Workshops that build pressure vessels and tanks need long, straight and circular seams welded by submerged arc. The shells lie on turning rolls, and the welding head has to be held steady over or inside them, at any height and far from the machine's own footing. A small equipment builder wants to supply a column and boom welding manipulator that travels on its own track. It builds about 40 a year, each to an order. The first machines must go to customers soon, and the customers' own fitters must be able to maintain them with parts from the trade.

One operator runs the machine from the boom's end or from the floor. It works indoors among flux dust, grinding grit and spatter. Between jobs the boom is turned to serve either side of the track. The head is at welding voltage and must be insulated from the structure. If the boom's suspension or lifting drive fails, the boom must not come down on people.

The machine welds with the builder's standard power source: 1,000 A, 420 kg, case 1,000 x 660 x 910 mm, on four 100 mm wheels at 640 x 600 mm centres. It takes 25 kg coils of 4 mm wire to ISO 544, 300 mm bore and 100 mm wide.

| Need | Target or limit |
|---|---|
| Lift; boom stroke | 4 m; 5 m |
| Farthest torch reach from column axis | at least 5.8 m |
| Lowest torch height above floor | at most 0.75 m |
| Payload at boom's end, beside the head | 120 kg |
| Boom speed while welding | 0.2 to 1.8 m/min |
| Lifting; track speed | at least 0.9; 1.0 m/min |
| Wire speed | up to 2.2 m/min |
| Travel; slewing | at least 3 m; 300° |
| Fine torch adjustment, two directions | at least 150 mm each |
| Side push at torch, slewing locked | 200 N |
| Safety against tipping | at least 1.4 |
| Drop after a failure | at most 100 mm |
| Height; track length; room behind column | at most 7 m each |
| Mass with track | at most 7 t |
| Supply | 380 V, three-phase, 50 Hz |

# The design

**What the boom does to everything else**

With the boom fully out, its structure (about 680 kg) acts 2.6 m from the column, the head (80 kg) at 6.2 m and the payload (120 kg) at 5.9 m. Less the reel at the tail, that makes about 29 kN m. The saddle, boom, head and payload together hang on the lift with 13.6 kN. These two figures size most of the machine. The masses are estimates until the first machine is weighed.

**1. A boom that slides through its saddle**

A fixed arm with a carriage running along it needs no room behind the column, but it stands 6 m out even when idle. A sliding boom draws back from the vessel, so I choose that. It is 6,600 mm long and its reel reaches 6.14 m behind the column.

The boom is a welded box, 280 x 180 mm, with 8 mm sides, 10 mm flanges and a 40 x 45 mm rail above and below. At the front roller it carries 25 kN m: 25e6 x 185 / 1.85e8 = 25 MPa. Stiffness governs, not strength.

**2. A column that houses its counterweight**

The stroke of 4,000, the saddle of 760 and two roller housings of 165 add up to 5,090 mm, so the column is 5,210 mm long. It is a 380 x 360 x 12 mm box. 29 kN m gives 14 MPa, and the bore takes a 340 x 300 mm weight.

**3. Chains for the lift**

Without a counterweight, 13.6 kN on a 117 mm sprocket radius needs 1,600 N m, more than the chosen reducer's 1,400. A cast-iron weight 1,020 mm long takes off 7.4 kN and leaves 730 N m.

Two 16B chains share the load through an equaliser. If one parts, the other holds 13.6 kN against a breaking load of 60 kN. A self-locking 1,000:1 worm drive with a spring brake holds the height.

**4. A catch for slack chains**

Chain tension keeps a pawl out of a rack on the column. When the tension goes, a 360 N spring throws the pawl in. The rack's pitch is 40 mm, so the fall is 13.6 kN x 0.04 m = 544 J. A rung yields from about 98 kN and dents by 544 / (98 - 13.6) = 6.4 mm. It shears only at 2 x 18 x 20 mm x 294 MPa = 212 kN.

An overspeed governor would also sense a stripped worm wheel, but it needs its own rope and setting. Without one the boom can come down on people, so it must be added, with a second pawl that it throws into the rack, as taut chains hold the first one out. Its tripping speed has to be worked out for a fall of at most 100 mm.

**5. Rollers on hardened rails**

Eight sets of three rollers guide the saddle and boom. The boom's edge rollers stand 1.1 m apart. The front one carries (29 + 9.1 x 0.55) / 1.1 = 31 kN, which is about 840 MPa of contact pressure on a 90 mm roller. The C45 rails are therefore hardened on their outer edge. Eccentric pins take up the play.

**6. A rack for welding speed**

A 40 mm screw spanning 5 m would sag about 30 mm under its own weight. A module 3 rack in five lengths lies along the boom instead. The pinion's gear motor sits on a slotted plate that sets the mesh by 3 mm either way.

**7. Slewing by hand, locked by jacks**

Slewing happens between jobs, so it has no motor. A sealed crossed-roller ring, 812 mm outside, carries the column. Cables pass through its middle, so a dog and a swinging lever stop it after one turn.

Four M24 jacks press on the deck 570 mm from the axis. A 200 N push at 6.56 m is 1,310 N m. At 4 kN each and a friction of 0.15, the jacks hold 1,370 N m.

**8. A live head**

A phenolic plate and phenolic bushes insulate the head and reel. The wire runs in a PTFE liner and a plastic conduit between them. Two hand slides adjust the torch 2 mm a turn.

**9. The power source rides along**

On the floor, its torch leads would have to follow the trolley as well as the boom. On a platform fixed to the column it turns with the boom.

**Drives: need against capacity**

| Axis | Need | Available |
|---|---|---|
| Travel | 5,770 kg x 9.81 x 0.02 = 1.1 kN | 500 N m / 0.125 m = 4 kN; wheel grip 1.8 kN with the boom out over the idle wheels |
| Lift | 6.2 kN x 0.117 m = 730 N m, and about 150 more for roller friction | 1,400 N m |
| Boom | 53 kN of roller load x 0.02 x 0.03 m = 32 N m | 150 N m |
| Wire | drag of reel and conduit, to be measured | 20 N m / 0.025 m = 800 N; feed roll's grip 850 N x 0.3 = 250 N, more if its knurl bites |

**Making 40 a year**

- Plates: laser-cut S235, or S355 in the saddle's main plate, the catch's rack and lugs (its pawl is 42CrMo4), the chain linkage and the rail hooks.
- Beams: rails welded on soft; the beam is stress relieved and straightened, then its rails are hardened and ground in one setting.
- Ring seats: milled 5 mm deep after welding, which leaves a step to centre the ring.
- Shafts, pins, rollers and wheels: turned; rollers case-hardened.
- Rack and pinion: cut teeth.
- Boxes and cabinet: folded DC01 sheet.
- Counterweight: sawn from continuously cast bar.
- Bought: gear motors, slewing ring, chains, sprockets, bearings, switchgear, power source, pendant.

**Cables**

- Travel cables go down through the ring; the lift motor's climbs the column's back.
- Hanging loops feed the saddle and the boom's tail. The torch leads and the power source's control cable run over the floor, and must be laid clear of the rails after slewing. The boom motor has its own cable.
- Two 185 mm² leads carry 1,000 A to the torch, and two more return it.
- Emergency stops on the boom, pendant and cabinet doors drop the main contactor, which sets the brake and ends the arc.

**Assembly and service**

1. Weld the track and fit its buffers.
2. Build the trolley from below, set it on the rails and bolt on the rail hooks.
3. Screw down the ring, then the welded column with its platform.
4. Lower the saddle over the column's rails, then the counterweight into the column.
5. Fit the top plate, lift drive and chains.
6. Slide in the boom, set the eccentrics and the rack mesh, then fit the covers.
7. Add reel, slides, head, cabinet and power source; wire up and prove switches and catch.

To change a chain, the weight is set down on a 30 mm bar through the column's side walls, with its anchors behind a hatch.

**Check against the brief**

| Target | Verdict |
|---|---|
| Lift 4 m; stroke 5 m | **missed** by about 80 mm each under power: 4,000 and 5,000 mm lie between the hard stops, and the limit switches cut the drive about 40 mm before each; the stops must allow 4,080 and 5,080 mm, which makes the column about 80 mm longer, still within 7 m, with rails and chains to suit; the boom is long enough, at 5,080 + 880 + 2 x 165 = 6,290 mm for stroke, saddle and housings, and needs only its stops and strikers moved and a slightly longer rack |
| Reach 5.8 m | met: 6.5 m under power |
| Lowest torch 0.75 m | met: 0.66 m under power, with the height slide central |
| Payload 120 kg | to be load-tested; boom, column, rollers and drives bear it by calculation |
| Boom 0.2 to 1.8 m/min | top met, 2.0; the low end runs the motor near 5 Hz, to be tested |
| Lift 0.9; travel 1.0 m/min | met: 1.05 and 1.2 |
| Wire 2.2 m/min | to be tested: 2.5 as long as the drag stays under the feed roll's grip; if it slips, a stiffer pressure spring is needed |
| Travel 3 m; slewing 300° | met: 3.43 m between the limit switches, and 360° |
| Fine adjustment 150 mm | met: 200 mm in all on each slide |
| 200 N side push | to be tested: 1,370 N m against 1,310 leaves little to spare, and only with each jack tightened to 4 kN; a higher jack load has to be worked out, with the beams that bear it |
| Tipping 1.4 | met on estimated masses: 5,770 x 0.85 / 3,060 = 1.6 at the worst slew angle |
| Drop 100 mm | to be drop-tested for parted chains: 40 mm plus the dent by calculation, but the rung stops the saddle and boom with 98 kN, seven times their weight, for which rollers, boom and rail hooks have yet to be calculated, and the counterweight drops inside the column, with up to 7.4 kN x 4.1 m = 30 kJ onto its foot, so a crushable buffer has to be worked out for it, which may cost column height; **missed** for a stripped worm wheel or a sheared key in it, since the counterweight keeps the chains taut |
| Height; track; room behind, 7 m | met: 6.25, 6.0 and 6.14 m |
| Mass 7 t | met: 6.14 t estimated |
| Supply; coil; power source | supply to be checked: all is 380 V three-phase, but the source's 44 V x 1,000 A = 44 kW sits behind a 100 A breaker, 66 kVA, so its input current must be known; coil met: 300 mm bore on a 296 mm drum, 100 mm wide in 105; source met: its wheels stand in two 1,200 mm trays |
| Work from boom's end or floor | met: a panel at the boom's end, and a pendant on 10 m of cable for lift, boom, travel and arc |
| Upkeep with trade parts | **missed** in part: contact tip, feed roll, guide rollers, pinion and rack are made to drawing, and must give way to bought ones, the tip first |

**Weak spots I accept**

- The catch does not sense speed, so worm-wheel wear must be checked in service, with the governor fitted too.
- A dented rung must be repaired before the machine works again.
- With the saddle at the top, the torch sinks roughly 15 mm over the stroke, from the column's tilt and the boom's sag together; this is to be measured. The operator follows it by hand.
- No axis has an encoder; boom and travel speed come from the inverters.
- Rails and rack run open in the dust and need regular cleaning and grease.

**Still to be drawn: a runaway boom, a falling weight, short strokes and special wearing parts**

The model that follows has neither the governor with its second pawl, nor the counterweight's buffer, nor the longer strokes, nor the bought wearing parts. Governor and buffer hold up the release: no machine goes to a customer before both are built and drop-tested. As the lift lengthens the column and the buffer may do so too, both must be worked out before the first column is cut, and the boom's stroke before the first boom is.

design.py (build123d, millimetres) builds the pieces and their assembly, and ends with product, the parts list, where each made piece names the folder of its shop programs. Its other words: bodies: what moves as one, the first standing still; joins: how the copies of a body hold; joints: a tree, each at 0 in the pose drawn; stops: copies that meet at the end of a range; couples: gears, screws, belts and cables; followers: pushed along until they touch; springs: their two ends; cables: drawn only; order: each copy with the way it comes from, and how far; show: about six seconds of the product at work; pushed: stays until it is moved on; carries: the load of its use; yearly: how many are made in a year; spec: the ratings, loads, sizes and flows of such a product; drives: what moves each axis; tools: tool points with their payload. Part 1 of 7:

FILE: design.py
"""Column and boom welding manipulator on a rail trolley: 4 m of lift, 5 m of boom stroke, submerged arc head."""
import math
from collections import namedtuple

from build123d import *


# ---- Track
GAUGE, RAIL_L, TRACK_X = 1700, 6000, -1125
RAIL_H, RAIL_FOOT, RAIL_HEAD, RAIL_HEAD_H, RAIL_WEB = 94, 94, 51, 24, 11  # GB 11264 light rail, 22 kg/m
FISH_D, FISH_FROM_END = 22, (70, 170)
TIE, TIE_L = (140, 60, 8), 1900  # channel: width, height, wall
TIE_X = (-2925, -2080, -975, 0, 975, 2080, 2925)
ANGLE = (50, 50, 5)
BRACE_L, BRACE_BAY, BRACE_ANGLE = 2360, 1950, 36
TRACK_STOP, TRACK_STOP_IN = (60, 40, 80), 70  # inside both rails, at both ends
BUFFER_D, BUFFER_L, BUFFER_STUD, BUFFER_Z = 40, 30, 23, 60
TRACK_CAM, TRACK_CAM_RAMP, TRAVEL_SWITCH_X = (140, 135, 25), (25, 15), 320  # the drive is cut 30 before the buffers
RAIL_TOP = TIE[1] + RAIL_H

# ---- Trolley
DECK_L, DECK_W, DECK_T, FRAME_H = 2200, 2000, 12, 300
SKIRT_T, WEB_T, WEB_AT, CABLE_HOLE = 12, 15, 390, 80  # webs under the slewing ring
BEARER, PAD = (60, 100, 6), (220, 60, 20)
TAP_RELIEF = (22, 14)  # width and depth of the room behind each hole of a pad, so that the tap runs right through
WHEEL_D, WHEEL_W, WHEEL_FLANGE, WHEEL_GROOVE, WHEEL_HUB, WHEEL_HUB_W = 250, 94, 280, 53, 100, 104
WHEELBASE, BEARING_SPAN, AXLE_D, AXLE_HALF, AXLE_NOSE = 1760, 170, 50, 115, 60
CROSS_SHAFT_D, COUPLING_D, COUPLING_L = 35, 65, 120
PILLOW_H, PILLOW_L, PILLOW_W, PILLOW_BOLTS, PILLOW_FOOT, PILLOW_TOP, PILLOW_BODY = 57.2, 206, 60, 159, 21, 114, 38  # UCP210
INSERT_D, INSERT_W, INSERT_RIM, INSERT_L, INSERT_SHORT = 90, 24, 62.5, 51.6, 19  # UC210
KEYS = {50: (14, 9, 5.5, 3.8), 35: (10, 8, 5, 3.3), 25: (8, 7, 4, 3.3)}  # DIN 6885: width, height, depth in shaft, in hub
WHEEL_KEY_L, SHAFT_KEY_L, SPROCKET_KEY_L, PINION_KEY_L = 90, 50, 45, 70
HOOK_T, HOOK_TOP, HOOK_IN, HOOK_OUT, HOOK_DROP = 20, 156, 90, 50, 54  # from the middle of the rail's top
HOOK_BOLTS = ((-10, 60), (-10, 125))
LUG_T, LUG_Y, LUG_R = 20, 720, 45
HATCH_T, HATCH_LAP, DECK_HATCH, DECK_HATCH_AT = 5, 25, (380, 440), (850, 180)  # over the travel motor
GROMMET_WALL, SMALL_HOLE = 3, 26
SKIRT_H = FRAME_H - DECK_T
INSIDE_L, INSIDE_W = DECK_L - 2 * SKIRT_T, DECK_W - 2 * SKIRT_T
AXLE_Z = RAIL_TOP + WHEEL_D / 2
PAD_Z = AXLE_Z + PILLOW_H
DECK_Z = PAD_Z + PAD[2] + BEARER[1] + DECK_T
SKIRT_Z = DECK_Z - DECK_T - SKIRT_H / 2
BEARER_Y = [s * GAUGE / 2 + k * BEARING_SPAN / 2 for s in (-1, 1) for k in (-1, 1)]
COUPLING_Y = GAUGE / 2 - AXLE_HALF - AXLE_NOSE
CROSS_SHAFT_L = 2 * COUPLING_Y - 2
CROSS_KEYS = (AXLE_NOSE / 2 - COUPLING_Y, 0, COUPLING_Y - AXLE_NOSE / 2)

# ---- Double worm gear motors: centre distances, half the case's width, first stage and motor flange from the output, bore, motor
Gearing = namedtuple("Gearing", "second first half stage flange bore motor_d motor_l cowl_l screw ratios")
TRAVEL_GEAR = Gearing(90, 50, 63, 180, 85, CROSS_SHAFT_D, 156, 237, 62, 10, (30, 30))
BOOM_GEAR = Gearing(63, 40, 48, 150, 75, 25, 156, 237, 62, 8, (5, 25))
LIFT_GEAR = Gearing(135, 80, 75, 230, 130, AXLE_D, 176, 380, 150, 16, (20, 50))

# ---- Slewing ring, platform and locking jacks
SEAT_D, SEAT_BORE, SEAT_H = 840, 720, 50
PILOT_H, PILOT_PLAY = 5, 0.2  # both seats are milled so deep after welding, flat to 0.1; the step that is left centres the ring
RING_D, RING_BORE, RING_RACE, RING_H, RING_STEP = 812, 608, 710, 75, 10  # JB/T 2300 size 110.25.710
RING_OUTER_BOLTS, RING_INNER_BOLTS, RING_BOLT_COUNT, RING_COUNTERBORE = 776, 644, 24, 18
FOOT_D, FOOT_T, FOOT_GUSSET = 820, 30, (80, 250, 12)
SEAT_CLAMPS, FOOT_CLAMPS, CLAMP_HOLE = (826, 4), (300, 4), 5.5  # hole circles by which the two seats are held for milling
DOG_R, DOG_D, DOG_GAP, FLAP_Y, FLAP, FLAP_PIN, PEG_D, PEG_ALONG = 270, 50, 3, 140, (150, 50, 19), 20, 40, 80  # slew stop
FLAP_STOCK, FLAP_SHOULDER, PEG_H = 20, 20, 20  # the lever is faced from its plate, so that it swings free under the screw's head
CHANNEL = (100, 50, 6)
BEAM_X, BEAM_FRONT, BEAM_BACK = 395, -1370, 1200
TRAY_L, TRAY_Y, CHOCK = 1200, (-1320, -700), (30, 25, 70)
REAR_DECK = (1160, 770, 6)
JACK_Y, JACK_BLOCK, JACK_M, JACK_L, JACK_SQUARE, JACK_SQUARE_L = 385, (50, 50, 80), 24, 235, 14, 22
JACK_PAD_D, JACK_PAD_H, JACK_SPIGOT, JACK_SPIGOT_L = 90, 85, 18, 25
JACK_RISE = 50  # the pad meets its block while the screw's top is still under the lowered saddle
RING_Z = DECK_Z + SEAT_H
COLUMN_Z = RING_Z + RING_H + FOOT_T
PLATFORM_Z = COLUMN_Z + CHANNEL[0]

# ---- Column and lift
COLUMN_W, COLUMN_D, COLUMN_L, COLUMN_T = 380, 360, 5210, 12
GUIDE_H, GUIDE_W, GUIDE_GRIND, GUIDE_SHORT = 45, 40, 0.5, 55  # guide rails of column and boom
# The rails are welded on soft. Each beam is stress relieved and straightened, and then both its rails are hardened and ground in one setting.
GUIDE_HARD = 8  # their outer edge, at +x, is hardened for 840 MPa under the edge rollers; flanks and welded foot stay soft
LADDER_W, LADDER_T, LADDER_PITCH, LADDER_COUNT, LADDER_BELOW = 80, 20, 40, 113, 41  # safety rack; windows below the pawl's
# A fall of one pitch is 544 J. The tough rung takes it up: it dents from 98 kN, by 6.5 mm at most, and would shear only at 212 kN.
LADDER_WINDOW = (30, 22)
TOP_W, TOP_FRONT, TOP_BACK, TOP_T, CHAIN_SLOT = 650, -320, 260, 25, (52, 50)
STRAP, STRAP_Y, STRAP_BOLTS = (180, 200, 12), 90, (110, 90)
TOP_GUSSET = (110, 190, 12)
PEDESTAL_X, PEDESTAL_BASE, PEDESTAL_H, PEDESTAL_T = 235, 380, 169, 20
SHIM_T = 1  # chosen on assembly, to bring the bearings in line with the reducer
LIFT_FOOT, LIFT_FOOT_BOLTS, LIFT_SHAFT_L = (320, 236, 25), (260, 200), 530
CHAIN_X, CHAIN_PITCH, CHAIN_ROLLER, CHAIN_PIN, CHAIN_PLATE = 150, 25.4, 15.88, 8.28, 21  # ISO 606 16B-1
CHAIN_INSIDE, CHAIN_INNER, CHAIN_OUTER, CHAIN_PIN_L = 17, 25.4, 31.8, 36
CHAIN_FRONT, CHAIN_BACK, CHAIN_STAYS = 110, 71, (9, 5)  # pitches that hang down to the saddle and to the weight, and that always hang there
SPROCKET_TEETH, SPROCKET_T, SPROCKET_OD, SPROCKET_HUB, SPROCKET_L = 29, 16.2, 246, 100, 50
WEIGHT, WEIGHT_CORNER = (340, 300, 1020), 6  # continuously cast bar
REST_D, REST_H, REST_X = 40, 65, 110  # two rests keep the weight off the cables; it would reach them at 2.3% of chain stretch
SHOE, SHOE_FROM_END, SHOE_PLAY, SHOE_SCREWS = (80, 100, 16), 90, 2, ((-10, -25), (-10, 25))
ANCHOR_SQUARE, ANCHOR_M, ANCHOR_HEAD, ANCHOR_SHANK, ANCHOR_EYE, ANCHOR_RISE, EYE_D = 25, 20, 36, 62, 11, 52, 8.4
COLUMN_HATCH, COLUMN_HATCH_Z, TRANSIT_HOLE = (300, 200), 5300, 32  # to change a chain, the weight is set down on a 30 bar through both side walls
LIFT_STROKE = 4000
STOP, STOP_SCREWS, STOP_Y = (50, 80, 30), (26, 50), -105
STRIKER, STRIKER_RAMP, STRIKER_SCREWS = (110, 20, 40), 55, 30
SWITCH, SWITCH_TIP, SWITCH_AXIS, SWITCH_PRESS, SWITCH_EARLY = (40, 80, 30), 40, 18, 3, 10
SWITCH_SCREWS = ((-15, -72), (15, -12))  # EN 50041, 30 x 60
TOP_Z = COLUMN_Z + COLUMN_L
LIFT_AXIS_H = PEDESTAL_H + PAD[2] + SHIM_T + PILLOW_H
SPROCKET_R = CHAIN_PITCH / 2 / math.sin(math.pi / SPROCKET_TEETH)
SPROCKET_Y = -SPROCKET_R * math.cos(math.pi / SPROCKET_TEETH)
SPROCKET_Z = TOP_Z + TOP_T + LIFT_AXIS_H
CHAIN_Y = SPROCKET_Y - SPROCKET_R
GUIDE_X, GUIDE_Y = COLUMN_W / 2 + GUIDE_H, (GUIDE_W - COLUMN_D) / 2
LOWEST_Z = (COLUMN_Z + TOP_Z - LIFT_STROKE) / 2
HIGHEST_Z = LOWEST_Z + LIFT_STROKE

# ---- Boom
BOOM_Y, BOOM_Z, BOOM_TAIL, BOOM_L, BOOM_H, BOOM_W = -365, 2785, -4420, 6600, 280, 180
BOOM_WEB_T, BOOM_FLANGE_T, BOOM_END_T, BOOM_END_SCREWS = 8, 10, 20, (100, 210)
HAND_HOLE = (110, 150)  # in each end, in line with the diaphragms' slots, to draw the cable in
DIAPHRAGMS, DIAPHRAGM_PITCH = 7, 800
BOOM_RAIL_L = 3270  # each rail is two bars, butt welded and ground over as one
BOOM_STROKE, BOOM_OUT = 5000, 1250
MODULE, PINION_TEETH, PRESSURE_ANGLE, BACKLASH = 3, 20, 20, 0.2
PINION_X, PINION_Z, PINION_W, PINION_COLLAR = 310, -30, 24, 34
DRIVE_PLATE, DRIVE_PLATE_T, DRIVE_BOLTS, MESH_SET = (-75, 80, -135, 120), 15, ((-53, 92), (-53, -110), (53, -110)), 3  # from the pinion; its slots set the mesh
RACK_W, RACK_H, RACK_TEETH, RACK_COUNT, RACK_AHEAD, RACK_SCREWS = 25, 40, 108, 5, 137, (-450, -150, 150, 450)
BOOM_STOP_Z, BOOM_STRIKER_Z, BOOM_SWITCH_X = 110, 10, 385
CARRIER_X, CARRIER_PITCH, CARRIERS, CARRIER_T = -2960, 800, 7, 8
BUNDLE_Y, BUNDLE_Z, BUNDLE_HOLE = -46, 21, 56  # from the boom's upper front edge
TUBE_Y, TUBE_Z, TUBE_D, TUBE_WALL, TUBE_FROM, TUBE_L = -28, 68, 22, 6, -4370, 6000
CABLE_TIE, CABLE_TIE_HEAD, TIES_A_BAY = (4.8, 1.3), (6, 8, 8), 2
LINER, LINER_OUT = (9.53, 6.35), 50  # 3/8 x 1/4 inch
CONDUIT_D, CONDUIT_SOCKET, UNION_L, FERRULE_L, NOZZLE = 14, 25, 55, 60, (12, 10)  # the insulating conduit from the liner to the feeder
BOOM_TIP = BOOM_TAIL + BOOM_L
BOOM_X = BOOM_TAIL + BOOM_L / 2
BOOM_FRONT, BOOM_BACK = BOOM_Y - BOOM_W / 2, BOOM_Y + BOOM_W / 2
TOOTH_PITCH = math.pi * MODULE
RACK_L = RACK_TEETH * TOOTH_PITCH
RACK_X = [PINION_X + RACK_AHEAD * TOOTH_PITCH - (k + 0.5) * RACK_L for k in range(RACK_COUNT)]
RACK_Z = PINION_Z - MODULE * PINION_TEETH / 2
RACK_SCREW_Y = -RACK_H / 2

# ---- Saddle; heights count from the boom's axis
SADDLE_W, SADDLE_H, SADDLE_T, SADDLE_FRONT, SADDLE_BACK, COVER_T = 880, 760, 20, -454, -50, 6
MAIN_BACK, WING_BACK, COLUMN_GAP = -205, -70, 6
WEB_H, WEB_FRONT, NOTCH_X = 90, -255, (110, 310)
COVER_SCREW_SPAN, NAME_PLATE, NAME_PLATE_Z = 90, (136, 86, 1), 275
FLANK_X, FLANK_D, FLANK_W, FLANK_NEEDLE = 350, 62, 26, (25, 32, 24)  # HK2524-2RS, sealed
EDGE_D, EDGE_W, EDGE_NEEDLE, EDGE_OUT, EDGE_SEATS = 90, 38, (30, 37), 110, (34, 25)  # HK3038
SIDE_WASHER, NIPPLE_M, NIPPLE_L, GREASE_HOLE = (60, 0.8), 6, 5.5, 3  # fresh grease drives the grit out past the washers beside each edge roller
ECCENTRIC, PIN_M, PIN_HEAD_H, FLANK_PIN_AF, EDGE_PIN_AF, PIN_THREAD_L, WASHER_T = 1.5, 20, 8, 36, 41, 26, 3
CHEEK_T, CHEEK_OUT, CHEEK_BASE, CHEEK_TIP, CHEEK_GAP, CHEEK_R = 20, 165, 150, 88, 5, 35
HOUSING_BASE, HOUSING_SCREWS = (155, 150, 15), (110, 116)
DOWEL_D, DOWEL_L = 16, 30  # two take the 31 kN of an edge roller at full reach
SADDLE_BOX_X, SADDLE_SLOT, SADDLE_SLOT_Z = -325, (76, 32), 238
SADDLE_CLEAT_Y, SADDLE_CLEAT_Z = -105, 150  # for the boom motor's cable
JIB_D, JIB_WALL, JIB_L, JIB_Y, JIB_Z, JIB_CLEATS = 34, 4, 1400, -140, 275, (-900, -1750)  # the arm that carries the boom's cable
JIB_FOOT, JIB_FOOT_T, JIB_SCREWS, JIB_EYE = 100, 12, 70, 40
MAIN_FRONT = MAIN_BACK - SADDLE_T
SHELF_Z = BOOM_H / 2 + GUIDE_H + WASHER_T
WEB_X = GUIDE_X + WASHER_T
WEB_Z = SADDLE_H / 2 - SADDLE_T - WEB_H / 2
FLANK_OFF = (GUIDE_W + FLANK_D) / 2
HOUSING_MID = CHEEK_GAP + HOUSING_BASE[0] / 2

# ---- Equaliser and fall catch
BAR_T, BAR_W, YOKE_H, YOKE_M, BAR_PIN_Z, BAR_DROP = 15, 60, 32, 16, 440, 10
EQUALISER_T, EQUALISER_RISE, LINK_PIN_D, LINK_PIN_M, LINK_THREAD_L, PIN_WASHER_T = 8, 25, 20, 12, 21, 5
END_PLAY, PIVOT_PLAY = 0.5, 0.1  # the nuts seat on the pins' shoulders, and leave pawl and equaliser free
LINK_PLAY = 0.8  # at each end of the link pins, which pass three plates as rolled
PAWL_Y, PAWL_Z, PAWL_T, PAWL_TAIL, PAWL_SWING, PAWL_LUG_T, PAWL_WASHER_T = -248, -274, 25, 14, 11, 15, 1
PAWL_HEEL, PAWL_PIN_D, PAWL_BOSS_D, PAWL_LUG_DOWN = -20, 25, 40, 70  # pawl, pin and lugs bear more than the rung
PAWL_TOOTH = ((-5, -95), (59, -95), (59, -88), (46, -78.5), (43, PAWL_HEEL), (21, PAWL_HEEL))  # as it stands in the rack
PAWL_WINDOW, PAWL_CROSS, PAWL_PLUNGER, PAWL_ROOM = -90.5, -52, -66, -125
SLACK_SWITCH_X, SLACK_SWITCH_GAP = -70, 6  # under the equaliser
FINGER_D, FINGER_X, FINGER_L, CROSS_PIN_L = 12, 92, 80, 120
PLUNGER_D, PLUNGER_L, PLUNGER_HEAD, PLUNGER_BUSH_D, PLUNGER_BUSH_FLANGE = 12, 96, (24, 8), 16, 3
CATCH_SPRING = dict(wire=3, outer=20, active_coils=8, free_length=58)  # 360 N: it throws the pawl in 6 ms
CATCH_SPRING_L = -SHELF_Z - SADDLE_T - PLUNGER_BUSH_FLANGE - (PAWL_Z + PAWL_TAIL + PLUNGER_HEAD[1])
LINK_GRIP = BAR_T + 2 * EQUALISER_T
LINK_SHOULDER = LINK_GRIP + 2 * LINK_PLAY
PAWL_GRIP = PAWL_T + 2 * PAWL_WASHER_T + 2 * PAWL_LUG_T
LINK_L = SPROCKET_Z - CHAIN_FRONT * CHAIN_PITCH - (BOOM_Z + BAR_PIN_Z + EQUALISER_RISE)

# ---- Wire reel
REEL_X, REEL_Y, REEL_D, REEL_RIM, REEL_RIM_T, REEL_T, REEL_W = -4690, -335, 400, 350, 5, 3, 105
COIL_D, COIL_W = 370, 100  # ISO 544
REEL_HOLE, REEL_HOLES, REEL_TURN, REEL_BAR, REEL_BAR_TURN = 60, 220, 17, (260, 50, 20), 68
DRUM_D, DRUM_T, HUB_D, HUB_SCREWS, SPINDLE_D, SPINDLE_COLLAR = 296, 2, 76, 58, 25, 11
REEL_BASE, REEL_ARM_T, BRAKE_WASHER_T = (150, 260, 15), 15, 2
REEL_SPRING, REEL_SPRING_L = dict(wire=3, outer=36, active_coils=3, free_length=34), 20
SPINDLE_BUSH = (28, 44, 3)  # two of them insulate the live reel from the boom
SPINDLE_GRIP = REEL_ARM_T + 2 * SPINDLE_BUSH[2]
SPINDLE_L = SPINDLE_COLLAR + 2 * REEL_T + REEL_W + BRAKE_WASHER_T + REEL_SPRING_L

# ---- Head slides and arm
HEAD_PLATE = (250, 250, 20)
SLIDE_W, SLIDE_STROKE, SLIDE_BASE_T, SLIDE_END, SLIDE_AXIS, SLIDE_H, SLIDE_SCREWS = 160, 200, 15, (50, 20), 42, 85, 76
CARRIAGE_L, CARRIAGE_H, ROD_D, ROD_X, ROD_BUSH, END_SCREW_X = 100, 65, 20, 50, (23, 25), 25
LEAD_M, LEAD_JOURNAL, KNOB_D, KNOB_H, HEAD_DOWN = 16, 12, 75, 52, 50
KNOB_BEARING = (26, 4)  # AXK 1226 between two washers; on it the head is raised with 1.4 N m, 37 N at the rim
INSULATOR_T, FLANGE_T, FLANGE_UP, FLANGE_DOWN, TOP_HAT = 10, 15, 135, 55, (14, 22, 3)
SOCKET_D, SOCKET_L, SOCKET_GUSSET_T, SOCKET_SCREWS, ARM_D, ARM_IN_FEEDER = 70, 140, 12, (40, 110), 45, 60
POST_X, POST_H, POST_D, POST_HEAD, POST_SEAT = 2610, 200, 20, 36, 30
STAY_T, STAY_H, STAY_EYE = 3, 135, 44  # it holds the conduit over the slides, in the plane of the rolls
SLIDE_L = SLIDE_STROKE + CARRIAGE_L + 2 * SLIDE_END[1]
SOCKET_X = BOOM_TIP + HEAD_PLATE[2] + 2 * SLIDE_H + INSULATOR_T + FLANGE_T

# ---- Wire feeder, torch and hopper; the feeder's places count from the feed roll's axis
FEED_X, FEED_ARM, FEED_BOX, FEED_BOX_LEFT, FEED_MOTOR, FEED_SHAFT = 2778, 65, (120, 190, 80), -50, (100, 210, -42), 16
FEED_PLATE, FEED_PLATE_T, FEED_PLATE_SCREWS = (-45, 115, -145, 230), 12, ((-32, -70), (-32, 30), (15, -80))
WIRE_D, WIRE_OUT, FEED_ROLL_D, FEED_ROLL_W, FEED_RIM, BACK_BEND = 4, 27, 50, 28, 12, 0.5
GUIDE_ROLL_D, GUIDE_ROLL_W, GUIDE_ROOT, GUIDE_RING, ROLL_SHIM_T = 24, 11, 22, 14, 1.5  # LFR50/8-6 on a DIN 988 shim
FRAME_T, FRAME_SCREWS, LEVER_W, LEVER_PIVOT, LEVER_TAIL = 8, ((101, -20), (101, 95)), 24, 30, -60
FEED_SPRING, FEED_SPRING_L = dict(wire=2.5, outer=16, active_coils=8, free_length=50), 36  # 280 N, and 850 N on the wire
FEED_PLATE_STEP, FRAME_TOP, FRAME_FOOT, INLET_Y, SETTING_ARM = -6, 180, -32, 205, 33
HAND_M, HAND_L, HAND_HEAD, HAND_TIP = 16, 55, (50, 14), 10  # one hand screw sets or frees the pressure spring, one sets the straightener
SCREW_BLOCK, SCREW_BLOCK_SCREWS, SCREW_ROOM = (60, 32, 16), 44, 22
TORCH_BLOCK, TORCH_BLOCK_Y, TORCH_SCREWS = (60, 40, 30), -122, 42
TORCH_D, TORCH_BORE, TORCH_L, TORCH_GRUBS, TIP_D, TIP_L, TIP_M = 22, 8, 372, (-11, 11), 20, 26, 12
TERMINAL, TERMINAL_DOWN, TERMINAL_BOLTS, LUG_M, WELD_CABLE_D = (40, 110, 20), 145, 70, 12, 25
HOPPER_W, HOPPER_H, HOPPER_SLOPE, HOPPER_SLANT, HOPPER_T, HOPPER_X, HOPPER_Y = 156, 210, 18, 185, 2, 87, 110
HOPPER_BLOCK, HOPPER_BLOCK_AT, HOPPER_SCREWS, HOPPER_PLATE = (40, 50, 30), (92, 150), 26, (140, 70, 5)
SPOUT_D, SPOUT_L, SPOUT_BORE, G34, G34_PITCH, VALVE_L = 64, 36, 20, 26.44, 1.814, 64  # ISO 228 G3/4
RUBBER_TIGHT = 0.8  # a hose on its tail, a plug in its tube
HOSE_D, HOSE_BORE, HOSE_STRAIGHT, HOSE_BEND, HOSE_ANGLE, HOSE_TURN = 33, 25, 170, 260, 50, 120
HOSE_GUIDE, HOSE_GUIDE_UP, HOSE_SLOT = (119, 54, 10), 10, (28, 82)  # holds the hose's mouth beside the tip
WIRE_X = (FEED_ROLL_D + WIRE_D) / 2
LEVER_X = WIRE_X + (WIRE_D + GUIDE_ROOT) / 2
STRAIGHTENERS, SETTING_ROLL = ((LEVER_X, 95), (LEVER_X, 159)), (2 * WIRE_X - LEVER_X + BACK_BEND, 127)

# ---- Boxes, cabinet and power source
BOX_T, LID_T, POST_INSET, SEAM = 1.5, 2, 14, 0.2
CONTROL_BOX, CONTROL_X, CONTROL_Z = (280, 215, 140 + BOX_T), 2030, 15
CONTROL_GLANDS = ((0, 1, -60), (0, -1, 60))  # the wall's outward way, and the place along it
PANEL_X, PANEL_Y, METER, METER_X, DEVICE_D, TOGGLE_D = (-108, -60, -8, 44, 96), (60, 0, -60), (60, 34), (-52, 22), 22, 12  # IEC 60947-5-1, 22 mm
CONTROLLER, CONTROLLER_SCREWS = (150, 100, 45), 170
JUNCTION_BOX, JUNCTION_X = (230, 145, 60 + BOX_T), -4115
JUNCTION_GLANDS = ((-1, 0, -22), (-1, 0, 22), (1, 0, -22), (1, 0, 22))
TAIL_GLANDS = ((-1, 0, -22), (-1, 0, 22), (0, -1, 0))
TAIL_HOLE_AT, CONTROL_HOLE_AT = (30, 40), (40, 78)  # into the boom
STRIP, STRIP_SCREWS, STRIP_POLES = (120, 22, 18), 136, 24
GLAND_M, GLAND_BORE, MAINS_GLAND_M, MAINS_GLAND_BORE, MAINS_D = 25, 17, 63, 38, 36  # H07RN-F 4G35
CABINET, CABINET_Y, CABINET_T, CABINET_FOOT, CABINET_BOLTS = (600, 500, 1030), 650, 2, (50, 70, 5), (500, 400)
DOOR, DOOR_Z, DOOR_LAP, DOOR_GAP, HINGE_D, HINGE_L, HINGE_Z = (560, 880, 20), 545, 20, 2, 14, 40, 300
LOCK_X, LOCK_PLATE, LOCK_PLATE_DOWN, DOOR_STOP_AT = -225, (30, 110, 4), 22, (-80, 130)
VENT, VENT_PITCH, VENT_ROWS, VENT_Z = (90, 10), (130, 30), 16, 510
APRON_GLANDS, APRON_Z, MAINS_GLANDS, MAINS_Z = range(-210, 211, 60), 50, (110, 200), 130
CHASSIS, CHASSIS_T, CHASSIS_SCREWS, CHASSIS_GAP = (500, 800), 5, (460, 760), 15
# The door toward the column opens on the cable chamber. The switchgear faces a second door, on the free rear side
CHASSIS_Y, CHASSIS_BAR, CHASSIS_BAR_HOLE = 295, (30, 30, 3), 18
ISOLATOR, ISOLATOR_AT, ISOLATOR_SCREWS, ISOLATOR_SHAFT = (90, 110, 75), (110, 840), 68, 8  # in the right wall
PENDANT, PENDANT_EYE, PENDANT_PITCH, PENDANT_AT, PENDANT_HOOK = (80, 480, 60), (30, 42, 8), 48, (430, 900), (55, 30, 6)  # on the right wall
DIN_L, DIN_X, DIN_Y, DIN_SCREWS = 300, 80, (290, 60, -170), 280  # EN 60715 top-hat rail 35 x 7.5
EARTH_M, EARTH_L, EARTH_T, EARTH_REACH, EARTH_AT = 6, 12, 1, 22, ((-165, -340), (170, -300), (-150, 420))  # ISO 13918 studs on chassis, doors and floor
EARTH_WIRES = {"Earth lug": 4, "Bonding lug": 7}  # 6 mm2, and 16 mm2 on all that the mains cable could touch
PLATFORM_EARTH, TROLLEY_EARTH = 70, (260, 370)  # along the cabinet's right foot, and on the web beside the deck's hatch
BOX_EARTH = (-50, 27)  # in each box, from the middle of its lower wall
DUCT, DUCT_Y = (300, 40, 60), (175, -55, -285)
INVERTER, INVERTER_AT, INVERTER_SCREWS = (150, 80, 135), ((-165, 265), (-165, 30)), 166
TRANSFORMER, TRANSFORMER_AT, TRANSFORMER_SCREWS = (90, 84, 90), (-165, -190), 106
SOURCE, SOURCE_Y, SOURCE_WHEEL, SOURCE_WHEELS = (1000, 660, 910), -1000, 100, (640, 600)
SOURCE_LID, GRILLE_H, GRILLE_PITCH, GRILLE_SLOTS, SOURCE_EYES = 38, 160, 16, 52, (930, 580)
END_GRILLE_W, END_PANEL_W, END_PANEL_SCREWS = 445, 600, ((-20, 25), (-110, 80))

# ---- Standard parts
PITCH = {4: 0.7, 5: 0.8, 6: 1, 8: 1.25, 10: 1.5, 12: 1.75, 16: 2, 20: 2.5, 24: 3}  # ISO 261
CLEAR = {4: 4.5, 5: 5.5, 6: 6.6, 8: 9, 10: 11, 12: 13.5, 16: 17.5, 20: 22}  # ISO 273
FLATS = {4: 7, 5: 8, 6: 10, 8: 13, 10: 16, 12: 18, 16: 24, 20: 30}
WASHERS = {6: (12, 1.6), 10: (20, 2), 16: (30, 3), 20: (37, 3)}  # ISO 7089
HEX_HEAD = {8: 5.3, 10: 6.4, 12: 7.5, 16: 10}
CAP_HEAD = {4: 7, 5: 8.5, 6: 10, 8: 13, 10: 16, 12: 18, 16: 24}
CAP_KEY = {4: 3, 5: 4, 6: 5, 8: 6, 10: 8, 12: 10, 16: 14}
CUP_TIGHT, GROOVE_TIGHT, PIN_PLAY, SHAFT_PLAY = 0.045, 0.08, 0.04, 0.03  # fits, on the diameter
SUNK_HEAD = 2.24  # ISO 10642, times the thread
EDGE_BREAK = 0.5  # on the large plates' cut edges that a hand meets

X, Y, Z = Vector(1, 0, 0), Vector(0, 1, 0), Vector(0, 0, 1)
BOTH = (-1, 1)
UP = (Align.CENTER, Align.CENTER, Align.MIN)
DOWN = (Align.CENTER, Align.CENTER, Align.MAX)


# ================================================================ Places, sketches and features that many pieces share
def at(x=0, y=0, z=0, up=Z, along=None):
    """A place whose z axis points up and whose x axis points along."""
    return Location(Plane((x, y, z), x_dir=along if along is not None else Y if abs(up.X) > 0.9 else X, z_dir=up))


def corners(w, h, x=0, y=0):
    return [(x + i * w / 2, y + j * h / 2) for i in BOTH for j in BOTH]


def pair(span, x=0, y=0):
    return [(x + s * span / 2, y) for s in BOTH]


def polar(r, degrees):
    return r * math.cos(math.radians(degrees)), r * math.sin(math.radians(degrees))


def bolt_circle(d, count):
    return [polar(d / 2, 360 * (k + 0.5) / count) for k in range(count)]


def level(z, points):
    return [Pos(x, y, z) for x, y in points]


def outline(points, plane=Plane.XY):
    with BuildSketch(plane) as sketch:
        with BuildLine():
            Polyline(*points, close=True)
        make_face()
    return sketch.sketch


def half_section(*points):
    """Radius and height, for a revolve about z."""
    return outline(points, Plane.XZ)


def relief(m, z, way):
    """The groove between a shoulder at z and its thread, for a half section."""
    root, end = round(m / 2 - 0.7 * PITCH[m], 1), z + way * 2 * PITCH[m]
    return [(root, z), (root, end), (m / 2, end)]


def mirrored(points):
    """An outline from its right half."""
    return [*points, *((-x, y) for x, y in reversed(points))]


def rectangle(w, h, r=0):
    with BuildSketch() as sketch:
        RectangleRounded(w, h, r) if r else Rectangle(w, h)
    return sketch.sketch


def annulus(d, bore):
    with BuildSketch() as sketch:
        Circle(d / 2)
        Circle(bore / 2, mode=Mode.SUBTRACT)
    return sketch.sketch


def channel(w, h, wall):
    return outline(mirrored([(w / 2, 0), (w / 2, h), (w / 2 - wall, h), (w / 2 - wall, wall)]))


def angle(w, h, wall):
    return outline([(0, 0), (w, 0), (w, wall), (wall, wall), (wall, h), (0, h)])


def hollow_section(w, h, wall):
    with BuildSketch() as sketch:
        RectangleRounded(w, h, 2 * wall)
        RectangleRounded(w - 2 * wall, h - 2 * wall, wall, mode=Mode.SUBTRACT)
    return sketch.sketch


def gusset(w, h):
    """Its square corner is cut back to clear the weld behind it."""
    return outline([(12, 0), (w, 0), (w, 15), (15, h), (0, h), (0, 12)])


def drill(places, d, depth):
    with Locations(*places):
        Cylinder(d / 2, depth, align=DOWN, mode=Mode.SUBTRACT)


def drill_blind(places, d, depth):
    drill(places, d, depth)
    with Locations(*(p * Pos(0, 0, -depth) for p in places)):
        Cone(0, d / 2, 0.3 * d, align=DOWN, mode=Mode.SUBTRACT)


def tap_blind(places, m, depth):
    drill_blind(places, round(m - PITCH[m] + 0.01, 1), depth + 3 * PITCH[m])
    drill(places, m, depth)


def countersink(places, m, depth):
    drill(places, CLEAR[m], depth)
    with Locations(*places):
        Cone(m / 2, SUNK_HEAD * m / 2, (SUNK_HEAD - 1) * m / 2, align=DOWN, mode=Mode.SUBTRACT)


def break_edges(plate, *sides):
    """All that are cut so far, on a plate's underside (-1), its top (1), or both."""
    faces = plate.faces().filter_by(Axis.Z).sort_by(Axis.Z)
    chamfer([edge for s in sides for edge in faces[-1 if s > 0 else 0].edges()], EDGE_BREAK)


def key_seat(d, length, z):
    """In a shaft along z, on its +x side."""
    width, _, depth, _ = KEYS[d]
    with BuildSketch(Plane(at(d / 2 - depth, 0, z, X, Z))) as seat:
        SlotOverall(length, width)
    extrude(seat.sketch, amount=depth, mode=Mode.SUBTRACT)


def keyway(d, length, side=1):
    """Right through a hub along z."""
    width, _, _, depth = KEYS[d]
    with Locations((side * (d / 2 + depth) / 2, 0, 0)):
        Box(d / 2 + depth, width, 2 * length, mode=Mode.SUBTRACT)


def block(x0, x1, y0, y1, z0, z1, mode=Mode.ADD):
    with Locations(((x0 + x1) / 2, (y0 + y1) / 2, (z0 + z1) / 2)):
        Box(abs(x1 - x0), abs(y1 - y0), abs(z1 - z0), mode=mode)


def barrel(d, z0, z1, place=Location(), mode=Mode.ADD):
    with Locations(place * Pos(0, 0, (z0 + z1) / 2)):
        Cylinder(d / 2, abs(z1 - z0), mode=mode)


def hexagon(flats, z0, z1, mode=Mode.ADD):
    with BuildSketch(Plane.XY.offset(z0)) as sketch:
        RegularPolygon(flats / 2, 6, major_radius=False)
    extrude(sketch.sketch, amount=z1 - z0, mode=mode)


def folded_u(w, depth, t, plane):
    """A U of sheet, w wide outside, bent at a radius of one thickness."""
    with BuildSketch(plane) as sketch:
        with Locations((0, depth)):
            RectangleRounded(w, 2 * depth, 2 * t)
            RectangleRounded(w - 2 * t, 2 * depth - 2 * t, t, mode=Mode.SUBTRACT)
            Rectangle(w, depth, align=(Align.CENTER, Align.MIN), mode=Mode.SUBTRACT)
    return sketch.sketch


def folded_tray(w, h, depth, t):
    """Four walls folded up, with reliefs at the corners, where they meet edge to edge."""
    extrude(folded_u(w, depth, t, Plane.XZ), amount=h / 2 - 3 * t, both=True)
    extrude(folded_u(h, depth, t, Plane.YZ), amount=w / 2 - 3 * t, both=True)
    x, y = w / 2 - t - SEAM, h / 2 - t - SEAM
    for s in BOTH:
        block(s * w / 2, s * (w / 2 - t), -y, y, 3 * t, depth)
        block(-x, x, s * h / 2, s * (h / 2 - t), 3 * t, depth)


def hatch_screws(size, x=0, y=0):
    return corners(size[0] + HATCH_LAP, size[1] + HATCH_LAP, x, y)


def hatch_opening(plate, size, x, y, t, *sides):
    """An arm reaches through it, so its edges are broken with the plate's own."""
    extrude(Pos(x, y) * rectangle(*size, 40), amount=t, mode=Mode.SUBTRACT)
    break_edges(plate, *sides)
    drill(level(t, hatch_screws(size, x, y)), 6, t)


def hatch(size):
    with BuildPart() as cover:
        extrude(rectangle(size[0] + 2 * HATCH_LAP, size[1] + 2 * HATCH_LAP, 10), amount=HATCH_T)
        break_edges(cover, *BOTH)
        countersink(level(HATCH_T, hatch_screws(size)), 6, HATCH_T)
    return cover.part


def grommet(hole, length):
    with BuildPart() as bush:
        barrel(hole + RUBBER_TIGHT, -length, 0)
        barrel(hole + 3 * GROMMET_WALL, 0, GROMMET_WALL)
        barrel(hole - 2 * GROMMET_WALL, -length, GROMMET_WALL, mode=Mode.SUBTRACT)
    return bush.part


def box_posts(box, x=0, y=0):
    return corners(box[0] - 2 * POST_INSET, box[1] - 2 * POST_INSET, x, y)


def box_glands(box, glands):
    return [at(i * box[0] / 2 + abs(j) * k, j * box[1] / 2 + abs(i) * k, 0.55 * box[2], Vector(i, j, 0)) for i, j, k in glands]


def gear_screws(g):
    return [(s * round(0.88 * g.second), round(k * g.second)) for s in BOTH for k in (-0.88, 0.45)]


# ================================================================ Track
def make_rail():
    with BuildPart() as rail:
        with BuildSketch(Plane.YZ) as section:
            neck = RAIL_H - RAIL_HEAD_H
            Polygon(*mirrored([(RAIL_FOOT / 2, 0), (RAIL_FOOT / 2, 7), (RAIL_WEB / 2, 17), (RAIL_WEB / 2, neck - 5), (RAIL_HEAD / 2, neck), (RAIL_HEAD / 2, RAIL_H)]), align=None)
            fillet(section.vertices().group_by(Axis.Y)[-1], 8)
        extrude(amount=RAIL_L / 2, both=True)
        drill([at(s * (RAIL_L / 2 - e), -RAIL_WEB, 41, -Y) for s in BOTH for e in FISH_FROM_END], FISH_D, 2 * RAIL_WEB)
    return rail.part


def make_tie():
    with BuildPart() as tie:
        extrude(channel(*TIE), amount=TIE_L / 2, both=True)
    return tie.part


def make_brace():
    with BuildPart() as brace:
        extrude(angle(*ANGLE), amount=BRACE_L / 2, both=True)
    return brace.part


BUFFER_AT = at(TRACK_STOP[0] / 2, 0, BUFFER_Z, X)


def make_track_stop():
    with BuildPart() as stop:
        Box(*TRACK_STOP, align=UP)
        tap_blind([BUFFER_AT], 8, BUFFER_STUD + 2)
    return stop.part


def make_track_buffer():
    with BuildPart() as buffer:
        barrel(BUFFER_D, 0, BUFFER_L)
        fillet(buffer.edges().group_by(Axis.Z)[-1], 4)
        barrel(8, -BUFFER_STUD, 0)
    return buffer.part


def make_track_cam():
    (length, high, thick), (run, rise) = TRACK_CAM, TRACK_CAM_RAMP
    with BuildPart() as cam:
        extrude(outline(mirrored([(length / 2, 0), (length / 2, high - rise), (length / 2 - run, high)])), amount=thick)
    return cam.part


# ================================================================ Trolley
def make_deck():
    with BuildPart() as deck:
        extrude(rectangle(DECK_L, DECK_W), amount=DECK_T)
        hatch_opening(deck, DECK_HATCH, *DECK_HATCH_AT, DECK_T, *BOTH)
        drill([Pos(0, 0, DECK_T)], CABLE_HOLE, DECK_T)
        drill([Pos(0, FLAP_Y, DECK_T)], 16, DECK_T)
        drill(level(DECK_T, bolt_circle(*SEAT_CLAMPS)), CLAMP_HOLE, DECK_T)
    return deck.part


def make_deck_hatch():
    return hatch(DECK_HATCH)


def make_large_grommet():
    return grommet(CABLE_HOLE, DECK_T)


def make_side_skirt():
    with BuildPart() as skirt:
        extrude(rectangle(DECK_L, SKIRT_H), amount=SKIRT_T)
        break_edges(skirt, *BOTH)
    return skirt.part


TRAVEL_SWITCH_Z = TRACK_CAM[1] - SWITCH_PRESS + SWITCH_TIP


def make_switch_skirt():
    """The rear one: it carries the travel's limit switches on its inside."""
    with BuildPart() as skirt:
        add(make_side_skirt())
        drill(level(SKIRT_T, [(s * TRAVEL_SWITCH_X - u, SKIRT_Z - TRAVEL_SWITCH_Z + v) for s in BOTH for u, v in SWITCH_SCREWS]), 5, SKIRT_T)
    return skirt.part


def make_end_skirt():
    rail = RAIL_TOP - (DECK_Z - DECK_T - SKIRT_H / 2)
    with BuildPart() as skirt:
        extrude(rectangle(INSIDE_W, SKIRT_H), amount=SKIRT_T)
        break_edges(skirt, *BOTH)
        drill(level(SKIRT_T, [(s * (GAUGE / 2 + u), rail + v) for s in BOTH for u, v in HOOK_BOLTS]), 12, SKIRT_T)
    return skirt.part


def make_bearer():
    with BuildPart() as bearer:
        extrude(hollow_section(*BEARER), amount=INSIDE_L / 2, both=True)
        drill([at(0, -BEARER[1] / 2, 0, -Y)], 8, BEARER[2])  # vent for welding
        drill([at(0, -BEARER[1] / 2, z, -Y) for s in BOTH for z, _ in pair(PILLOW_BOLTS, s * WHEELBASE / 2)], TAP_RELIEF[0], BEARER[2])
    return bearer.part


def make_bearing_pad():
    with BuildPart() as pad:
        Box(*PAD, align=UP)
        drill(level(PAD[2], pair(PILLOW_BOLTS)), 16, PAD[2])
    return pad.part


def make_cross_web():
    with BuildPart() as web:
        with BuildSketch():
            Rectangle(INSIDE_W, SKIRT_H)
            with Locations(*[(y, SKIRT_H / 2) for y in BEARER_Y]):
                Rectangle(BEARER[0] + 1, 2 * BEARER[1] + 1, mode=Mode.SUBTRACT)
            with Locations((CABLE_HOLE * 2, 0)):
                Circle(CABLE_HOLE / 2, mode=Mode.SUBTRACT)
        extrude(amount=WEB_T)
        break_edges(web, *BOTH)
    return web.part


def make_long_web():
    with BuildPart() as web:
        extrude(rectangle(2 * WEB_AT - WEB_T, SKIRT_H), amount=WEB_T)
        break_edges(web, *BOTH)
        drill([Pos(0, 0, WEB_T)], SMALL_HOLE, WEB_T)
    return web.part


def make_motor_hanger():
    """Its slot opens downward, for the cross shaft."""
    half, slot, top = 1.2 * TRAVEL_GEAR.second, CROSS_SHAFT_D, DECK_Z - DECK_T - AXLE_Z
    with BuildPart() as hanger:
        with BuildSketch():
            Polygon(*mirrored([(half, -half + 4), (half, 0.6 * half), (1.5 * half, top)]), align=None)
            with Locations((0, -half / 2)):
                SlotCenterToCenter(half, 2 * slot, rotation=90, mode=Mode.SUBTRACT)
        extrude(amount=WEB_T)
        drill(level(WEB_T, gear_screws(TRAVEL_GEAR)), TRAVEL_GEAR.screw, WEB_T)
    return hanger.part


def wheel(tread):
    bore, hub, side = AXLE_D / 2, WHEEL_HUB_W / 2, WHEEL_W / 2
    half = [(bore, hub - 1), (bore + 1, hub), (WHEEL_HUB / 2, hub), (WHEEL_HUB / 2 + hub - side, side), *tread]
    with BuildPart() as part:
        revolve(half_section(*half, *((r, -z) for r, z in reversed(half))), Axis.Z)
        keyway(AXLE_D, WHEEL_HUB_W)
    return part.part


def make_flanged_wheel():
    rim, side, groove = WHEEL_FLANGE / 2, WHEEL_W / 2, WHEEL_GROOVE / 2
    return wheel([(rim - 2, side), (rim, side - 2), (rim, groove), (WHEEL_D / 2, groove)])


def make_plain_wheel():
    return wheel([(WHEEL_D / 2 - 2, WHEEL_W / 2), (WHEEL_D / 2, WHEEL_W / 2 - 2)])


def plain_shaft(d, length):
    return half_section((0, -length / 2), (d / 2 - 1, -length / 2), (d / 2, 1 - length / 2), (d / 2, length / 2 - 1), (d / 2 - 1, length / 2), (0, length / 2))


def make_idle_axle():
    with BuildPart() as axle:
        revolve(plain_shaft(AXLE_D - SHAFT_PLAY, 2 * AXLE_HALF), Axis.Z)
        key_seat(AXLE_D, WHEEL_KEY_L, 0)
    return axle.part


def make_driven_axle():
    r, nose, end = (AXLE_D - SHAFT_PLAY) / 2, (CROSS_SHAFT_D - SHAFT_PLAY) / 2, AXLE_HALF + AXLE_NOSE
    with BuildPart() as axle:
        revolve(half_section((0, -AXLE_HALF), (r - 1, -AXLE_HALF), (r, 1 - AXLE_HALF), (r, AXLE_HALF - 1), (r - 1, AXLE_HALF),
                             (nose, AXLE_HALF), (nose, end - 1), (nose - 1, end), (0, end)), Axis.Z)
        key_seat(AXLE_D, WHEEL_KEY_L, 0)
        key_seat(CROSS_SHAFT_D, SHAFT_KEY_L, AXLE_HALF + AXLE_NOSE / 2)
    return axle.part


def make_cross_shaft():
    with BuildPart() as shaft:
        Cylinder((CROSS_SHAFT_D - SHAFT_PLAY) / 2, CROSS_SHAFT_L)
        chamfer(shaft.edges().filter_by(GeomType.CIRCLE), 0.3)
        for z in CROSS_KEYS:
            key_seat(CROSS_SHAFT_D, SHAFT_KEY_L, z)
    return shaft.part


def sleeve_section(d, bore, z0, z1, lead=1):
    """A ring with all four edges chamfered."""
    r, b = d / 2, bore / 2
    return half_section((b, z0 + lead), (b + lead, z0), (r - lead, z0), (r, z0 + lead), (r, z1 - lead), (r - lead, z1), (b + lead, z1), (b, z1 - lead))


def make_coupling():
    with BuildPart() as coupling:
        revolve(sleeve_section(COUPLING_D, CROSS_SHAFT_D, -COUPLING_L / 2, COUPLING_L / 2), Axis.Z)
        keyway(CROSS_SHAFT_D, COUPLING_L)
        drill([at(0, COUPLING_D / 2, s * COUPLING_L / 4, Y) for s in BOTH], 10, COUPLING_D / 2)
    return coupling.part


def make_rail_hook():
    """Sweeps the rail; its toe reaches under the rail's head against tipping."""
    leg = -RAIL_HEAD / 2 - 5
    with BuildPart() as hook:
        extrude(outline([(HOOK_OUT, 4), (HOOK_OUT, HOOK_TOP), (-HOOK_IN, HOOK_TOP), (-HOOK_IN, -HOOK_DROP), (-RAIL_WEB, -HOOK_DROP),
                         (-RAIL_WEB, -RAIL_HEAD_H - 5), (leg, -RAIL_HEAD_H - 5), (leg, 4)]), amount=HOOK_T)
        drill(level(HOOK_T, HOOK_BOLTS), CLEAR[12], HOOK_T)
    return hook.part

def make_lifting_hook():
    with BuildPart() as hook:
        with BuildSketch():
            with Locations((LUG_R, 0)):
                Circle(LUG_R)
            Rectangle(LUG_R, 2 * LUG_R, align=(Align.MIN, Align.CENTER))
            with Locations((LUG_R, -LUG_R / 2)):
                SlotCenterToCenter(LUG_R, LUG_R, rotation=90, mode=Mode.SUBTRACT)
            with Locations((LUG_R, -12)):
                Rectangle(LUG_R, LUG_R, align=(Align.MIN, Align.MAX), mode=Mode.SUBTRACT)
        extrude(amount=LUG_T / 2, both=True)
    return hook.part


def make_ring_seat():
    with BuildPart() as seat:
        extrude(annulus(SEAT_D, SEAT_BORE), amount=SEAT_H + PILOT_H)
        drill([Pos(0, 0, SEAT_H + PILOT_H)], RING_D + PILOT_PLAY, PILOT_H)
        tap_blind(level(SEAT_H, bolt_circle(RING_OUTER_BOLTS, RING_BOLT_COUNT)), 16, 28)
        drill(level(SEAT_H + PILOT_H, bolt_circle(*SEAT_CLAMPS)), CLAMP_HOLE, SEAT_H + PILOT_H)
    return seat.part


# ================================================================ Bought bearings, keys and gear motors
def make_pillow_block():
    """With the insert's outer ring. The shaft lies along y."""
    hub = PILLOW_TOP - PILLOW_H
    with BuildPart() as housing:
        extrude(rectangle(PILLOW_L, PILLOW_W, 18), amount=PILLOW_FOOT)
        with BuildSketch(Plane.XZ):
            with Locations((0, PILLOW_H)):
                Circle(hub)
            Polygon(*mirrored([(hub + 3, 10), (hub - 1, PILLOW_H)]), align=None)
        extrude(amount=PILLOW_BODY / 2, both=True)
        barrel(7, 0, hub + 7, Pos(0, 0, PILLOW_H) * Rot(0, 40, 0))  # grease nipple
        drill([at(0, s * PILLOW_W, PILLOW_H, s * Y) for s in BOTH], INSERT_D - 4, PILLOW_W - INSERT_W / 2)
        drill([at(0, PILLOW_W, PILLOW_H, Y)], INSERT_RIM + 0.1, 2 * PILLOW_W)
        with BuildSketch():
            with Locations(*pair(PILLOW_BOLTS)):
                SlotOverall(25, 20)
        extrude(amount=PILLOW_FOOT, mode=Mode.SUBTRACT)
    return housing.part


INSERT_GRUBS = [Pos(0, -25, PILLOW_H) * Rot(0, s * 60, 0) * Pos(0, 0, AXLE_D / 2 + 8) for s in BOTH]


def make_pillow_ring():
    """The inner ring; its long end, with the grub screws, points to -y."""
    with BuildPart() as ring:
        barrel(INSERT_RIM, -INSERT_SHORT, INSERT_L - INSERT_SHORT, at(0, 0, PILLOW_H, -Y))
        barrel(AXLE_D, -INSERT_L, INSERT_L, at(0, 0, PILLOW_H, -Y), Mode.SUBTRACT)
        chamfer(ring.edges().filter_by(GeomType.CIRCLE), 0.6)
        drill(INSERT_GRUBS, 8, 10)
    return ring.part


def parallel_key(d, length):
    """As it lies in a shaft along z."""
    width, height, depth, _ = KEYS[d]
    with BuildPart() as key:
        with BuildSketch(Plane(at(d / 2 - depth, 0, 0, X, Z))):
            SlotOverall(length, width)
        extrude(amount=height)
    return key.part


def make_wheel_key():
    return parallel_key(AXLE_D, WHEEL_KEY_L)


def make_shaft_key():
    return parallel_key(CROSS_SHAFT_D, SHAFT_KEY_L)


def make_sprocket_key():
    return parallel_key(AXLE_D, SPROCKET_KEY_L)


def make_pinion_key():
    return parallel_key(BOOM_GEAR.bore, PINION_KEY_L)


def worm_axis(g):
    return at(0, g.second, 0, X)


def motor_axis(g):
    return Pos(g.stage, g.second - g.first, 0)


def gear_case(g, footed=False):
    """The output turns about z, the second worm lies along x, and the motor stands along z."""
    with BuildPart() as case:
        extrude(rectangle(2.2 * g.second, 2.2 * g.second, (0.5 if footed else 0.15) * g.second), amount=g.half, both=True)
        barrel(1.05 * g.second, -1.25 * g.second, g.stage, worm_axis(g))
        barrel(0.7 * g.second, -1.38 * g.second, 0, worm_axis(g))  # worm bearing cover
        for u, v in bolt_circle(0.88 * g.second, 4):
            barrel(0.12 * g.second, -1.31 * g.second, 0, worm_axis(g) * Pos(u, v))
        barrel(2.2 * g.first, g.stage - 0.8 * g.first, g.stage + 0.8 * g.first, worm_axis(g))  # first stage
        barrel(1.2 * g.first, -1.15 * g.first, g.flange, motor_axis(g))
        barrel(0.77 * g.motor_d, g.flange - 10, g.flange, motor_axis(g))
        if footed:
            block(-LIFT_FOOT[0] / 2, LIFT_FOOT[0] / 2, LIFT_AXIS_H - LIFT_FOOT[2], LIFT_AXIS_H, -LIFT_FOOT[1] / 2, LIFT_FOOT[1] / 2)
            block(-g.second, g.second, 0, LIFT_AXIS_H, 2 - g.half, g.half - 2)
            for y in range(-110, 50, 30):  # cooling ribs
                for s in BOTH:
                    block(s * 0.6 * g.second, s * 1.2 * g.second, y - 4, y + 4, -g.half - 5, g.half + 5)
            drill([at(x, LIFT_AXIS_H, z, Y) for x, z in corners(*LIFT_FOOT_BOLTS)], CLEAR[g.screw], LIFT_FOOT[2])
        else:
            drill(level(g.half, gear_screws(g)), CLEAR[g.screw], 2 * g.half)
        barrel(1.56 * g.second + 4, -0.26 * g.second, 0.26 * g.second, mode=Mode.SUBTRACT)  # oil rooms and bearing bores
        barrel(g.bore + 20.1, -g.half, g.half, mode=Mode.SUBTRACT)
        barrel(0.44 * g.second + 4, -0.6 * g.second - 0.05, 0.6 * g.second + 0.05, worm_axis(g), Mode.SUBTRACT)
        barrel(0.3 * g.second + 0.1, -1.1 * g.second, g.stage + 0.7 * g.first, worm_axis(g), Mode.SUBTRACT)
        barrel(1.56 * g.first + 4, g.stage - 0.3 * g.first, g.stage + 0.3 * g.first, worm_axis(g), Mode.SUBTRACT)
        barrel(0.44 * g.first + 4, -0.6 * g.first - 0.05, 0.6 * g.first + 0.05, motor_axis(g), Mode.SUBTRACT)
        barrel(0.35 * g.first + 0.1, -g.first, g.flange, motor_axis(g), Mode.SUBTRACT)
    return case.part


def gear_output(g):
    """The hollow shaft with its bronze worm wheel."""
    with BuildPart() as output:
        barrel(g.bore + 20, -g.half - 3, g.half + 3)
        barrel(1.56 * g.second - 1, -0.2 * g.second, 0.2 * g.second)
        barrel(g.bore + 35, 0.05 - 0.26 * g.second, 0.26 * g.second - 0.05)
        barrel(g.bore, -g.half - 3, g.half + 3, mode=Mode.SUBTRACT)
        keyway(g.bore, 2 * g.half, side=-1)
    return output.part


def gear_worm(g):
    """The second worm, with the first stage's wheel."""
    with BuildPart() as worm:
        barrel(0.3 * g.second, -1.05 * g.second, g.stage + 0.65 * g.first, worm_axis(g))
        barrel(0.44 * g.second, -0.6 * g.second, 0.6 * g.second, worm_axis(g))
        barrel(1.56 * g.first - 1, g.stage - 0.2 * g.first, g.stage + 0.2 * g.first, worm_axis(g))
    return worm.part


def motor_stator(g):
    back = g.flange + g.motor_l - g.cowl_l
    with BuildPart() as stator:
        with BuildSketch(Plane(motor_axis(g)).offset(g.flange + 35)):
            Circle(0.44 * g.motor_d)
            with PolarLocations(0.45 * g.motor_d, 24):
                Rectangle(0.1 * g.motor_d, 3)
        extrude(amount=back - g.flange - 35)
        barrel(0.77 * g.motor_d, g.flange, back, motor_axis(g))
        middle = g.second - g.first
        block(g.stage + 0.3 * g.motor_d, g.stage + 0.76 * g.motor_d, middle - 47, middle + 47, g.flange + 45, g.flange + 140)  # terminal box
        barrel(0.5 * g.motor_d + 1, g.flange + 30, back - 15, motor_axis(g), Mode.SUBTRACT)
        barrel(0.35 * g.first + 0.1, g.flange, back, motor_axis(g), Mode.SUBTRACT)
    return stator.part


def motor_rotor(g):
    """With the first worm at one end and the fan at the other."""
    end = g.flange + g.motor_l
    with BuildPart() as rotor:
        barrel(0.35 * g.first, -0.95 * g.first, end - 15, motor_axis(g))
        barrel(0.44 * g.first, -0.6 * g.first, 0.6 * g.first, motor_axis(g))
        barrel(0.5 * g.motor_d, g.flange + 45, end - g.cowl_l - 30, motor_axis(g))
        barrel(0.2 * g.motor_d, end - 42, end - 15, motor_axis(g))
        with Locations(motor_axis(g) * Pos(0, 0, end - 29)):
            with PolarLocations(0.22 * g.motor_d, 7):
                Box(0.3 * g.motor_d, 3, 24)
    return rotor.part


def motor_cowl(g):
    end = g.flange + g.motor_l
    with BuildPart() as cowl:
        barrel(g.motor_d + 4, end - g.cowl_l, end, motor_axis(g))
        fillet(cowl.edges().group_by(Axis.Z)[-1], 12)
        barrel(g.motor_d - 6, end - g.cowl_l, end - 4, motor_axis(g), Mode.SUBTRACT)
        with BuildSketch(Plane(motor_axis(g)).offset(end)):  # air grille
            with PolarLocations(0.25 * g.motor_d, 12):
                SlotOverall(0.27 * g.motor_d, 7)
        extrude(amount=-4, mode=Mode.SUBTRACT)
    return cowl.part


def make_lift_brake():
    """Spring-applied, under the motor's cowl."""
    back = LIFT_GEAR.flange + LIFT_GEAR.motor_l - LIFT_GEAR.cowl_l
    with BuildPart() as brake:
        barrel(130, back, back + 10, motor_axis(LIFT_GEAR))
        barrel(110, back, back + 22, motor_axis(LIFT_GEAR))
        barrel(130, back + 22, back + 70, motor_axis(LIFT_GEAR))
        barrel(0.35 * LIFT_GEAR.first + 1, back, back + 70, motor_axis(LIFT_GEAR), Mode.SUBTRACT)
    return brake.part


def make_slewing_outer_ring():
    race, mid, top = RING_RACE / 2 + 0.05, RING_H / 2, RING_H - RING_STEP
    with BuildPart() as ring:
        revolve(half_section((race, 0), (RING_D / 2 - 1, 0), (RING_D / 2, 1), (RING_D / 2, top), (race, top), (race, mid + 14), (race + 14, mid), (race, mid - 14)), Axis.Z)
        drill(level(top, bolt_circle(RING_OUTER_BOLTS, RING_BOLT_COUNT)), CLEAR[16], top)
        drill(level(top, bolt_circle(RING_OUTER_BOLTS, RING_BOLT_COUNT)), 26, RING_COUNTERBORE)
        for way in (X, -X):
            barrel(8, RING_D / 2 - 1, RING_D / 2 + 14, at(0, 0, mid, way))  # grease nipples
    return ring.part


def make_slewing_inner_ring():
    """With its row of crossed rollers."""
    race, mid = RING_RACE / 2 - 0.05, RING_H / 2
    with BuildPart() as ring:
        revolve(half_section((RING_BORE / 2, RING_STEP), (race, RING_STEP), (race, mid - 14), (race + 14, mid), (race, mid + 14), (race, RING_H),
                             (RING_BORE / 2 + 1, RING_H), (RING_BORE / 2, RING_H - 1)), Axis.Z)
        drill(level(RING_H, bolt_circle(RING_INNER_BOLTS, RING_BOLT_COUNT)), 16, 35)
    return ring.part


# ================================================================ Platform and slew lock
def make_foot_plate():
    with BuildPart() as foot:
        extrude(annulus(FOOT_D, CABLE_HOLE), amount=FOOT_T)
        extrude(annulus(RING_BORE - PILOT_PLAY, CABLE_HOLE), amount=-PILOT_H)
        drill(level(FOOT_T, bolt_circle(RING_INNER_BOLTS, RING_BOLT_COUNT)), CLEAR[16], FOOT_T)
        drill(level(FOOT_T, bolt_circle(*FOOT_CLAMPS)), CLAMP_HOLE, FOOT_T + PILOT_H)
        drill([Pos(0, RING_OUTER_BOLTS / 2, FOOT_T)], SMALL_HOLE, FOOT_T)  # slewed over each screw of the outer ring, it lets the key in
    return foot.part


DOG_L = COLUMN_Z - FOOT_T - PILOT_H - DECK_Z - DOG_GAP
FLAP_SWING = math.ceil(math.degrees(math.asin((FLAP[1] + DOG_D) / 2 / (DOG_R - FLAP_Y))) + 0.5)


def make_slew_dog():
    with BuildPart() as dog:
        barrel(DOG_D, 0, DOG_L)
    return dog.part
